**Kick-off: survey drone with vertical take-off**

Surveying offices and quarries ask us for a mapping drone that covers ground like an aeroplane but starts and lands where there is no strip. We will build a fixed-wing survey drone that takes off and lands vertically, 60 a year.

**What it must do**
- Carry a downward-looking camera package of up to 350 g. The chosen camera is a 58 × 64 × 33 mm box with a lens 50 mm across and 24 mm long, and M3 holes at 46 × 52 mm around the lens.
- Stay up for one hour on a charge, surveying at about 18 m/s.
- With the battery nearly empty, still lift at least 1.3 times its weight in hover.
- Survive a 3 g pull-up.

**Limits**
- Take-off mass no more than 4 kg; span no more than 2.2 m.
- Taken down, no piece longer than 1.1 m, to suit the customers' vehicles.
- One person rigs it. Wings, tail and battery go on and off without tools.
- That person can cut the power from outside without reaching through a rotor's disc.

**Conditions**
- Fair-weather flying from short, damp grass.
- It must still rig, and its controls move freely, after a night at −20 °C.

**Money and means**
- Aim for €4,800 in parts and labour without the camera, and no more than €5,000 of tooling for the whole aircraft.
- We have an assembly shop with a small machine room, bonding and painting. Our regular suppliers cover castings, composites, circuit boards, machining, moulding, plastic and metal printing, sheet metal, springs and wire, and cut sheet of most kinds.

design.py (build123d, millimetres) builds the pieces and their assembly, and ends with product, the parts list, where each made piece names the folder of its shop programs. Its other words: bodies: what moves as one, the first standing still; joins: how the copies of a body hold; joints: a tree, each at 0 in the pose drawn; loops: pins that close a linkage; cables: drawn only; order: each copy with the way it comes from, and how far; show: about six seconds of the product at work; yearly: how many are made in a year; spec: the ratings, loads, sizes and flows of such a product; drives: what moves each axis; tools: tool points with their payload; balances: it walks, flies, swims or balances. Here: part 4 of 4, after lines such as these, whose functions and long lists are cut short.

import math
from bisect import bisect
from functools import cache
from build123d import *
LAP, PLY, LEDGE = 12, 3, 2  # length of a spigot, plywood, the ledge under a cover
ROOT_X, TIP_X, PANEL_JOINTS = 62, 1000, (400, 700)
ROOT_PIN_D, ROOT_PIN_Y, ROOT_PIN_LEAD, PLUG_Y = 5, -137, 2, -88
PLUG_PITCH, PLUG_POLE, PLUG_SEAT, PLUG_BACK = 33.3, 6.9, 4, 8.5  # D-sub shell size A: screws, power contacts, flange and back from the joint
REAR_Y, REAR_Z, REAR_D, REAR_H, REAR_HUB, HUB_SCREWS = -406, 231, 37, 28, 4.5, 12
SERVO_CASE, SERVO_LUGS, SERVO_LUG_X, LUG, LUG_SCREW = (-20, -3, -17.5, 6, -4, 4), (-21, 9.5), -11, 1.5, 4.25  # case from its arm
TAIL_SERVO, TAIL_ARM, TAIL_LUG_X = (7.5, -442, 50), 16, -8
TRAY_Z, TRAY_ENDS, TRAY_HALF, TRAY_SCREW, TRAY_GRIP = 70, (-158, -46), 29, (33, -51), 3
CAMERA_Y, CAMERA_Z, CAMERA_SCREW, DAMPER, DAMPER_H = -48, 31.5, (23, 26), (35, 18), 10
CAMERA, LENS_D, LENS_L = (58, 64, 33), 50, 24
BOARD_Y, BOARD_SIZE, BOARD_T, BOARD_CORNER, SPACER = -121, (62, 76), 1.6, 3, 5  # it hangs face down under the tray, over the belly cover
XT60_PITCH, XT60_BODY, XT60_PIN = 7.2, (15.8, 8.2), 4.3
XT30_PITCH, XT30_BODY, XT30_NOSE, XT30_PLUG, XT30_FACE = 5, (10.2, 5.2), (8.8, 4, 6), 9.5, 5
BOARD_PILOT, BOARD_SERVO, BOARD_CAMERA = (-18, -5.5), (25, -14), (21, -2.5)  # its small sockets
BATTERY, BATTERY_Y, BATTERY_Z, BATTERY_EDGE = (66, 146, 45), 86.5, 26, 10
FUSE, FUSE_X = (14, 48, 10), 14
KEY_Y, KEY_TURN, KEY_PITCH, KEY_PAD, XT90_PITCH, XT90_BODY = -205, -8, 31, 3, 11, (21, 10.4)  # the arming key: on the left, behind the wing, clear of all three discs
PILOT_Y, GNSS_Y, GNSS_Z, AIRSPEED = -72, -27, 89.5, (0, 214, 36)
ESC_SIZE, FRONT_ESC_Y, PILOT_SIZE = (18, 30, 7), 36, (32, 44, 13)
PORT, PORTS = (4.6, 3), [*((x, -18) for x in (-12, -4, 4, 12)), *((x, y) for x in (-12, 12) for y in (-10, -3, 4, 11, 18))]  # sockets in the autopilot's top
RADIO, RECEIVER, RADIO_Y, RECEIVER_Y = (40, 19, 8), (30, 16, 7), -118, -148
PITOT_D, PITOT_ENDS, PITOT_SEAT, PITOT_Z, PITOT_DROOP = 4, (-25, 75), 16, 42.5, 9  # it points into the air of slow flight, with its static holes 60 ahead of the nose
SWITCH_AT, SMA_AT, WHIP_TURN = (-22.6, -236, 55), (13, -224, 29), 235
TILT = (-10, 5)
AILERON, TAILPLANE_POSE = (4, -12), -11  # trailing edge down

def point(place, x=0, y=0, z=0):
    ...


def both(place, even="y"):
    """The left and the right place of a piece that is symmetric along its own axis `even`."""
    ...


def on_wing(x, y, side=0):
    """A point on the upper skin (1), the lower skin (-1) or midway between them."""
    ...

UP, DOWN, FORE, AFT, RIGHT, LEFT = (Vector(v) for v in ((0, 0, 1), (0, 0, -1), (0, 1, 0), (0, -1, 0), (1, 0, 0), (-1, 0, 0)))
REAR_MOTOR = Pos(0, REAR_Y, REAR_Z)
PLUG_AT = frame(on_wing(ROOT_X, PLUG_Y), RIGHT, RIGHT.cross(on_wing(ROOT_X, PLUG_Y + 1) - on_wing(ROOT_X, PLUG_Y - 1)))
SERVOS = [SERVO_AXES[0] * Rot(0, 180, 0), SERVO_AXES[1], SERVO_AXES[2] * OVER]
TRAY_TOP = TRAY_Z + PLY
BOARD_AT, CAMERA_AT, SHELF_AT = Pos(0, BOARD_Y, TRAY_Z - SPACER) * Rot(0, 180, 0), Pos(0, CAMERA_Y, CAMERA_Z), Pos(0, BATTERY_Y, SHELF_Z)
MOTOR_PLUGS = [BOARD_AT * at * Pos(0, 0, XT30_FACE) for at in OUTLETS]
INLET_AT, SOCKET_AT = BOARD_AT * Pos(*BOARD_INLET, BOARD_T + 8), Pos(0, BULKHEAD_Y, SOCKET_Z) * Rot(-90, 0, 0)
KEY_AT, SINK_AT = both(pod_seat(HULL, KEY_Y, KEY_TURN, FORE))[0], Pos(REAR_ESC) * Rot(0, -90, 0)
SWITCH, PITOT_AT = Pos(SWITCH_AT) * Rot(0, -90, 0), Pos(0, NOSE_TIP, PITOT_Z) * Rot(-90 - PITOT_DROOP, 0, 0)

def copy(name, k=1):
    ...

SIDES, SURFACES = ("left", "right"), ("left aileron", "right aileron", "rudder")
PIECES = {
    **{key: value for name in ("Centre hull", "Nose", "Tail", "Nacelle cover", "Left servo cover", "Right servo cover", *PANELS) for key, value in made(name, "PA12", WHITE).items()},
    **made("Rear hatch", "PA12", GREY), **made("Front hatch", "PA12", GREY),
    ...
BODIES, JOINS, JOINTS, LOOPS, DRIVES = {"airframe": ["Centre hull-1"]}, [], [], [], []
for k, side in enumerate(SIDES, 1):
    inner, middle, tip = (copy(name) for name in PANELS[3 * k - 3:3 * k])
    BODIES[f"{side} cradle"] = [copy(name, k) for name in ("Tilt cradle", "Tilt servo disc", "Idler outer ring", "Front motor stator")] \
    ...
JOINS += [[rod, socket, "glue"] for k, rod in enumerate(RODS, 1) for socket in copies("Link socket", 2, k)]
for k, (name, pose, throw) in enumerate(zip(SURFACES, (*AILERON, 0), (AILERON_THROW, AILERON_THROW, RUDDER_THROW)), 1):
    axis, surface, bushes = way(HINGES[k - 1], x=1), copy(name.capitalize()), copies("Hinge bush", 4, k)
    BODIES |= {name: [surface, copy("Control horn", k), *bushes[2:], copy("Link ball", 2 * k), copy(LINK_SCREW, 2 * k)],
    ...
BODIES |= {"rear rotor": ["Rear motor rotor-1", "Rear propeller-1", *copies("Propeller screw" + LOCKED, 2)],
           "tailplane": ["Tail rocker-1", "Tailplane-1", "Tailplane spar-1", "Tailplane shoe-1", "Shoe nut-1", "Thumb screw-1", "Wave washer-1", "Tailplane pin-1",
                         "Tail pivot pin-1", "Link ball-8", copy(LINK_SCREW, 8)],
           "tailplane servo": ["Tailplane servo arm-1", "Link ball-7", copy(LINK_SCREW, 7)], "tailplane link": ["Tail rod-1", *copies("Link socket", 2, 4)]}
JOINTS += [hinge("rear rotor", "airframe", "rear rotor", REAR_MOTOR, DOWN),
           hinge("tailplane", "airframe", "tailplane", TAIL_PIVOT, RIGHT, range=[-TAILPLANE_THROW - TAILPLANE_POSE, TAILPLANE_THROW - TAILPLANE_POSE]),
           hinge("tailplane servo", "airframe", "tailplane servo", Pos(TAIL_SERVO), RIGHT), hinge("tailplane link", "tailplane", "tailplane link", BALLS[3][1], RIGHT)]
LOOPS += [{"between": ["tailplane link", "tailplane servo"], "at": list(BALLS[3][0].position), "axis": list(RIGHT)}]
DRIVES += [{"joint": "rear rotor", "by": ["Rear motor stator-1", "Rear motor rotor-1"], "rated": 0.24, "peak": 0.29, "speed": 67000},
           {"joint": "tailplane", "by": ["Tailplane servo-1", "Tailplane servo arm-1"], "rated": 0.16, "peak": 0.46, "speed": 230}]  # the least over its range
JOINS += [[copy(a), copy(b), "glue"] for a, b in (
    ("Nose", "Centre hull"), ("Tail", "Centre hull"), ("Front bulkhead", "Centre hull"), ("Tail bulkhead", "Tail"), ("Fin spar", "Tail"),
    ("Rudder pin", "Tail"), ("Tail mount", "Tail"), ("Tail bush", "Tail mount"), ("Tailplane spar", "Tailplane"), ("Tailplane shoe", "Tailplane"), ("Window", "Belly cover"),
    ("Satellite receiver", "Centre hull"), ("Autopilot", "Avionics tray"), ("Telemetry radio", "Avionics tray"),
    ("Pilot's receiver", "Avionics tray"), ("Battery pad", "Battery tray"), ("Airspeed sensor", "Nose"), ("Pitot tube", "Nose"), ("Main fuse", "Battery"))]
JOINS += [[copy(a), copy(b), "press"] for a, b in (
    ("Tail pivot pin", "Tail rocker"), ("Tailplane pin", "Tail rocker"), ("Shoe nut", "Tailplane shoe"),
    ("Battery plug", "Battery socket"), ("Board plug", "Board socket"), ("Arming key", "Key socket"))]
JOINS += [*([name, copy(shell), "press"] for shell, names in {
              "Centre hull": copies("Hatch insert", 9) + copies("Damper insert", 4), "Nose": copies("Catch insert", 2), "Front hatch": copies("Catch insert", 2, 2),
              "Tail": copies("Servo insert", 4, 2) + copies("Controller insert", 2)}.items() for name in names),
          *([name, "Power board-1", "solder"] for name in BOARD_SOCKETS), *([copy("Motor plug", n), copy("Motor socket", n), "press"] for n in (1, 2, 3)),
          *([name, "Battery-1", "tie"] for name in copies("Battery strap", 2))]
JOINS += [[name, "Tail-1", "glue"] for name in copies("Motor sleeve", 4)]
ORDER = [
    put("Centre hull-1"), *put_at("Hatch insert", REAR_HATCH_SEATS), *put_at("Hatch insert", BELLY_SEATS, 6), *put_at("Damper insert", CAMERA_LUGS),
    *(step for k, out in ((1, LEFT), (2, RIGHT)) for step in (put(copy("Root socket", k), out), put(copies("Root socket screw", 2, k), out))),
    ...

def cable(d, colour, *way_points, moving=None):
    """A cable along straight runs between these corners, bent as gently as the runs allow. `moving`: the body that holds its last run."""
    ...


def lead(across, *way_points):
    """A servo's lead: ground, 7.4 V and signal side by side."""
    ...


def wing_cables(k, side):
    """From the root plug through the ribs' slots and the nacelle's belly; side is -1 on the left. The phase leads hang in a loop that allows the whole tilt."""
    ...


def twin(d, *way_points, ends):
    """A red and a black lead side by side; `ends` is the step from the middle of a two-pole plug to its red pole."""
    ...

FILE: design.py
def power_cables():
    """From the pack by the arming key to the board, and from there to the three speed controllers. Every plug has a loop of lead to be pulled by."""
    pack, half = BATTERY_Z + BATTERY[2], XT60_PITCH / 2
    level, fuse_y = pack + FUSE[2] / 2, [BATTERY_Y + end * FUSE[1] / 2 for end in (-1, 1)]
    pole = lambda at, x, *depths: [point(at, x, 0, z) for z in depths]
    key = lambda x, *depths: pole(KEY_AT, x * XT90_PITCH / 2, *(-KEY_PAD - 12 - z for z in depths))
    leads = [cable(MAIN, "red", (FUSE_X, 32, pack), (FUSE_X, 40, level), (FUSE_X, fuse_y[0], level)),
             cable(MAIN, "red", (FUSE_X, fuse_y[1], level), (FUSE_X, 128, level), (-14, 128, 82), (-14, 70, 90), *pole(SOCKET_AT, -half, 32, 16)),
             cable(MAIN, "black", (2, 32, pack), (2, 40, level), (2, 100, level), (half, 100, 102), (half, 66, 102), *pole(SOCKET_AT, half, 32, 16)),
             cable(MAIN, "red", *pole(SOCKET_AT, -half, -6, -18), (-half, -8, 62), (-34, -8, 59), (-34, -104, 59), (-37.3, -126, 58), (-28, -166, 55), (4, -176, 52), *key(1, 15, 0)),
             cable(MAIN, "red", *key(-1, 0, 21), (8, -150, 33), (half, -118, 27), *pole(INLET_AT, -half, 28, 16)),
             cable(MAIN, "black", *pole(SOCKET_AT, half, -6, -18), (half, -8, 54), (-34, -8, 54), (-34, INLET_AT.position.Y, 54), (-34, INLET_AT.position.Y, 27), *pole(INLET_AT, half, 28, 16))]
    for k, side in enumerate((-1, 1)):
        root = both(PLUG_AT)[k]
        for y, colour in zip((1, -1), ("black", "red")[::side]):
            mouth, contact = point(MOTOR_PLUGS[k], 0, XT30_PITCH / 2 * (1 if colour == "red" else -1), XT30_PLUG), point(root, -PLUG_BACK, side * y * PLUG_POLE)
            low, riser = (33.5, -86) if y > 0 else (40, -97)
            leads.append(cable(POWER, colour, mouth, (mouth.X, mouth.Y, low), (side * 41.5, riser, low), (side * 41.5, contact.Y, contact.Z), contact))
    for y, colour, z in ((1, "red", 0), (-1, "black", -5)):
        mouth, pad = point(MOTOR_PLUGS[2], 0, y * XT30_PITCH / 2, XT30_PLUG), point(SINK_AT, z, 11, -ESC_SIZE[2])
        leads.append(cable(POWER, colour, mouth, (mouth.X, mouth.Y, 38), (mouth.X, -180, 38), (mouth.X + 6, -240, 43), (0.5, -295, pad.Z), (0.5, pad.Y, pad.Z), pad))
    for x, z in ((-POWER, 5), (0, 0), (POWER, -5)):
        pad = point(SINK_AT, z, -11, -ESC_SIZE[2])
        leads.append(cable(POWER, "black", pad, (x + 3, pad.Y, pad.Z), (x + 3, -362, pad.Z + 2), (x, -381, 69), (x, -448 - abs(x) / 4, 143), (x, -481 - abs(x) / 4, 187),
                           (x, -464, REAR_Z + 5), point(REAR_MOTOR, x, -REAR_D / 2, 3.5)))
    return leads


def signal_cables():
    """Most leave one of the autopilot's sockets upward."""
    top = TRAY_TOP + PILOT_SIZE[2]
    port = lambda n, z=92: [Vector(PORTS[n][0], PILOT_Y + PORTS[n][1], height) for height in (top - PORT[1], z)]
    on_board = lambda place, height, z: [Vector(*tuple(point(BOARD_AT, *place))[:2], at) for at in (z, TRAY_Z - SPACER - BOARD_T - height)]
    signal, camera_side = point(SINK_AT, 6, 11, -ESC_SIZE[2]), CAMERA[0] / 2
    leads = [cable(FLAT, "grey", *port(0), (-12, -150, 87), (-10, -190, 68), (-4.5, -222, SWITCH_AT[2]), point(SWITCH, z=-18), point(SWITCH, z=-12)),
             *lead(RIGHT, *port(1), (-4, -150, 87), (-3, -200, 70), (-4, -300, 69), (-6, -350, 69), (-9, -385, 62), *(point(Pos(TAIL_SERVO), -16.5, 3, z) for z in (11, 4))),
             cable(FLAT, "white", *port(2), (4, -150, 87), (3, -200, 66), (-3, -300, signal.Z), (-3, signal.Y, signal.Z), signal),
             *lead(RIGHT, *port(3), (12, -150, 87), (9.5, -200, 66), (9, -420, 64), point(SERVOS[2], -32, -5), point(SERVOS[2], SERVO_CASE[0], -5)),
             cable(FLAT, "grey", *port(4), (-21, -118, 89), (-21, RECEIVER_Y, 77), (-RECEIVER[0] / 2, RECEIVER_Y, 77)),
             cable(FLAT, "grey", *port(9), (18, -96, 92), (18, RADIO_Y, 89), (18, RADIO_Y, TRAY_TOP + RADIO[2])),
             cable(FLAT, "grey", *port(7, 94), (-25, -60, 94), (-25, -20, 92), (-30, 0, 84), (-30, 18, 84), (-39, 45, 62), (-37, 163, 48), (-4, 192, 43), Vector(AIRSPEED) + (-4, -10, 7)),
             cable(2, "grey", *port(8, 96), (-12, GNSS_Y - 17, 96)),
             cable(2, "grey", *port(12, 95), (27.5, -61, 95), (27.5, -61, 78), (27.5, -108, 77), (35.5, -117, 77), (35.5, -117, 50), *on_board(BOARD_PILOT, 4.3, 50)),
             cable(FLAT, "grey", *port(13), (39, -58, 88), (39, -58, 58), (camera_side, -58, 58)),
             cable(FLAT, "red", *on_board(BOARD_CAMERA, 7, 45)[::-1], (-18, -95, 45), (-18, CAMERA_Y - CAMERA[1] / 2, 45)),
             cable(1.8, "brown", (17, RADIO_Y - RADIO[1] / 2, 78.5), (20, -140, 78.5), (19, -170, 76), (14, -196, 60), (*SMA_AT[:2], 60), Vector(SMA_AT) + UP * 11),
             cable(3, "white", Vector(AIRSPEED) + (0, 10, 8), *(point(PITOT_AT, z=PITOT_ENDS[0] - z) for z in (12, 0))),
             cable(2, "white", Vector(AIRSPEED) + (5, 10, 8), point(PITOT_AT, 9, 0, PITOT_ENDS[0]), point(PITOT_AT, 1.8, 0, PITOT_ENDS[0] + 5))]
    for k, side in enumerate((-1, 1)):
        contact = point(both(PLUG_AT)[k], -PLUG_BACK)
        leads += [cable(2.2, "grey", *port(5 + 5 * k, 93), (side * 25, PLUG_Y, 93), (side * 35, PLUG_Y, contact.Z), contact),
                  *twin(1.6, *port(6 + 5 * k, 94), (side * 23, -68, 94), (side * 23, -68, 76), (side * 23, -123, 76), (side * 33, -123, 76), (side * 33, -123, 45),
                        *on_board((-side * BOARD_SERVO[0], BOARD_SERVO[1]), 10.9, 45), ends=RIGHT * side * 2)]
    return leads


# Rails
#   21.6 V: battery (90 A) > 60 A fuse > XT60 > arming key > XT60 > power board > a 30 A fuse for each motor > XT30 and D-sub power contacts > three 40 A speed controllers;
#     behind a 1 A fuse on the board > camera. The arming key is the stop: pulled from outside, it breaks the battery's plus lead
#     An hour's flight leaves a fifth of the charge, and 18 V at 60 A, the autopilot's limit. The motors give full thrust from 18 V, and above it the throttle is scaled down
#   7.4 V, 2 x 4 A: power board > autopilot's two servo rails. One has the left tilt, left aileron and rudder, the other the right tilt, right aileron and tailplane;
#     each gives 3.1 A with all its servos stalled, and a short on one leaves the other
#   5 V, 3 A: power board > autopilot > satellite receiver, telemetry radio, pilot's receiver, airspeed sensor and compass, arming switch
# Drivers, inputs and their cables
#   front motors (11 A each in hover, 23 A at most): the speed controller in the nacelle, by three phase leads that loop through the cradle
#   rear motor (11 A in hover, 22 A at most): the speed controller in the boom, by three phase leads through the fin
#   front speed controllers, tilt servos, aileron servos: autopilot outputs 1-6, by a five-core cable to each root socket, then a three-core lead each
#   rear speed controller, tailplane servo, rudder servo: autopilot outputs 7-9, by a three-core lead each
#   camera: autopilot output 10, by its trigger lead. Each servo has its own potentiometer; the motors are sensorless and brake electrically
#   current and voltage sensors: autopilot's power port, by the six-core 5 V cable
#   satellite receiver and both radios: its serial ports; airspeed sensor and compass: its I2C port, with two hoses to the pitot tube
#   arming switch: its safety input, which blocks all motor outputs; antenna: the telemetry radio's coaxial lead
# Battery socket, key socket and board plug are soldered into one harness on the bench
# Servo and signal leads end in keyed plugs, and phase leads part at bullet plugs; only the power and root plugs are drawn
MAIN, POWER, CORE, FLAT = 4, 2.8, 1.1, 1.4  # over the insulation: 12, 16 and 26 AWG, and a flat signal cable
CABLES = [*power_cables(), *signal_cables(), *wing_cables(0, -1), *wing_cables(1, 1)]


def flight(turns, tilt=None, seconds=1.0, rear=True, **surfaces):
    move = {f"{side} rotor": 360 * turns for side in SIDES} | ({"rear rotor": 360 * turns} if rear else {}) | surfaces
    if tilt is not None:
        move |= {f"{side} tilt": angle - pose for side, angle, pose in zip(SIDES, tilt, TILT)}
    return {"move": move, "seconds": seconds, "steady": True}


def controls(roll, pitch, yaw):
    return {"left aileron": roll - AILERON[0], "right aileron": -roll - AILERON[1], "tailplane": pitch - TAILPLANE_POSE, "rudder": yaw}


product = {
    "name": "Fixed-wing VTOL survey drone, tilt tri-rotor",
    "yearly": 60,
    "pieces": PIECES, "bodies": BODIES, "joins": JOINS, "joints": JOINTS, "loops": LOOPS, "drives": DRIVES, "order": ORDER,
    "balances": True,
    "tools": [{"on": "Camera plate-1", "at": list(point(CAMERA_AT, z=PLY - LENS_L)), "payload_kg": 0.35}],
    "cables": CABLES,
    "show": [flight(3, (0, 0), **controls(0, 0, 0)), flight(6, (45, 45)), flight(9, (90, 90)),
             flight(12, rear=False, **controls(20, -15, 25)), flight(15, rear=False, **controls(-20, 15, -25)), flight(18, TILT, 1.5, **controls(0, 0, 0))],
    "spec": {"grams": 3600,
             "size": [2 * TIP_X, None, None], "volts": 21.6, "watts": 170, "run_hours": 1, "use": "aircraft, outdoor", "rpm": 8000,  # mean watts of a flight; 600 in hover
             "loads": [{"on": "Rear motor stator-1", "newtons": 18, "way": [0, 0, 1]},  # full thrust
                       *({"on": copy("Front motor stator", k), "newtons": 19, "way": [0, 0, 1]} for k in (1, 2)),
                       {"on": "Right middle panel-1", "newtons": 53, "way": [0, 0, 1], "at": list(on_wing(440, -45, -1))}]},  # one wing's lift at 3 g, which the joiner carries
}
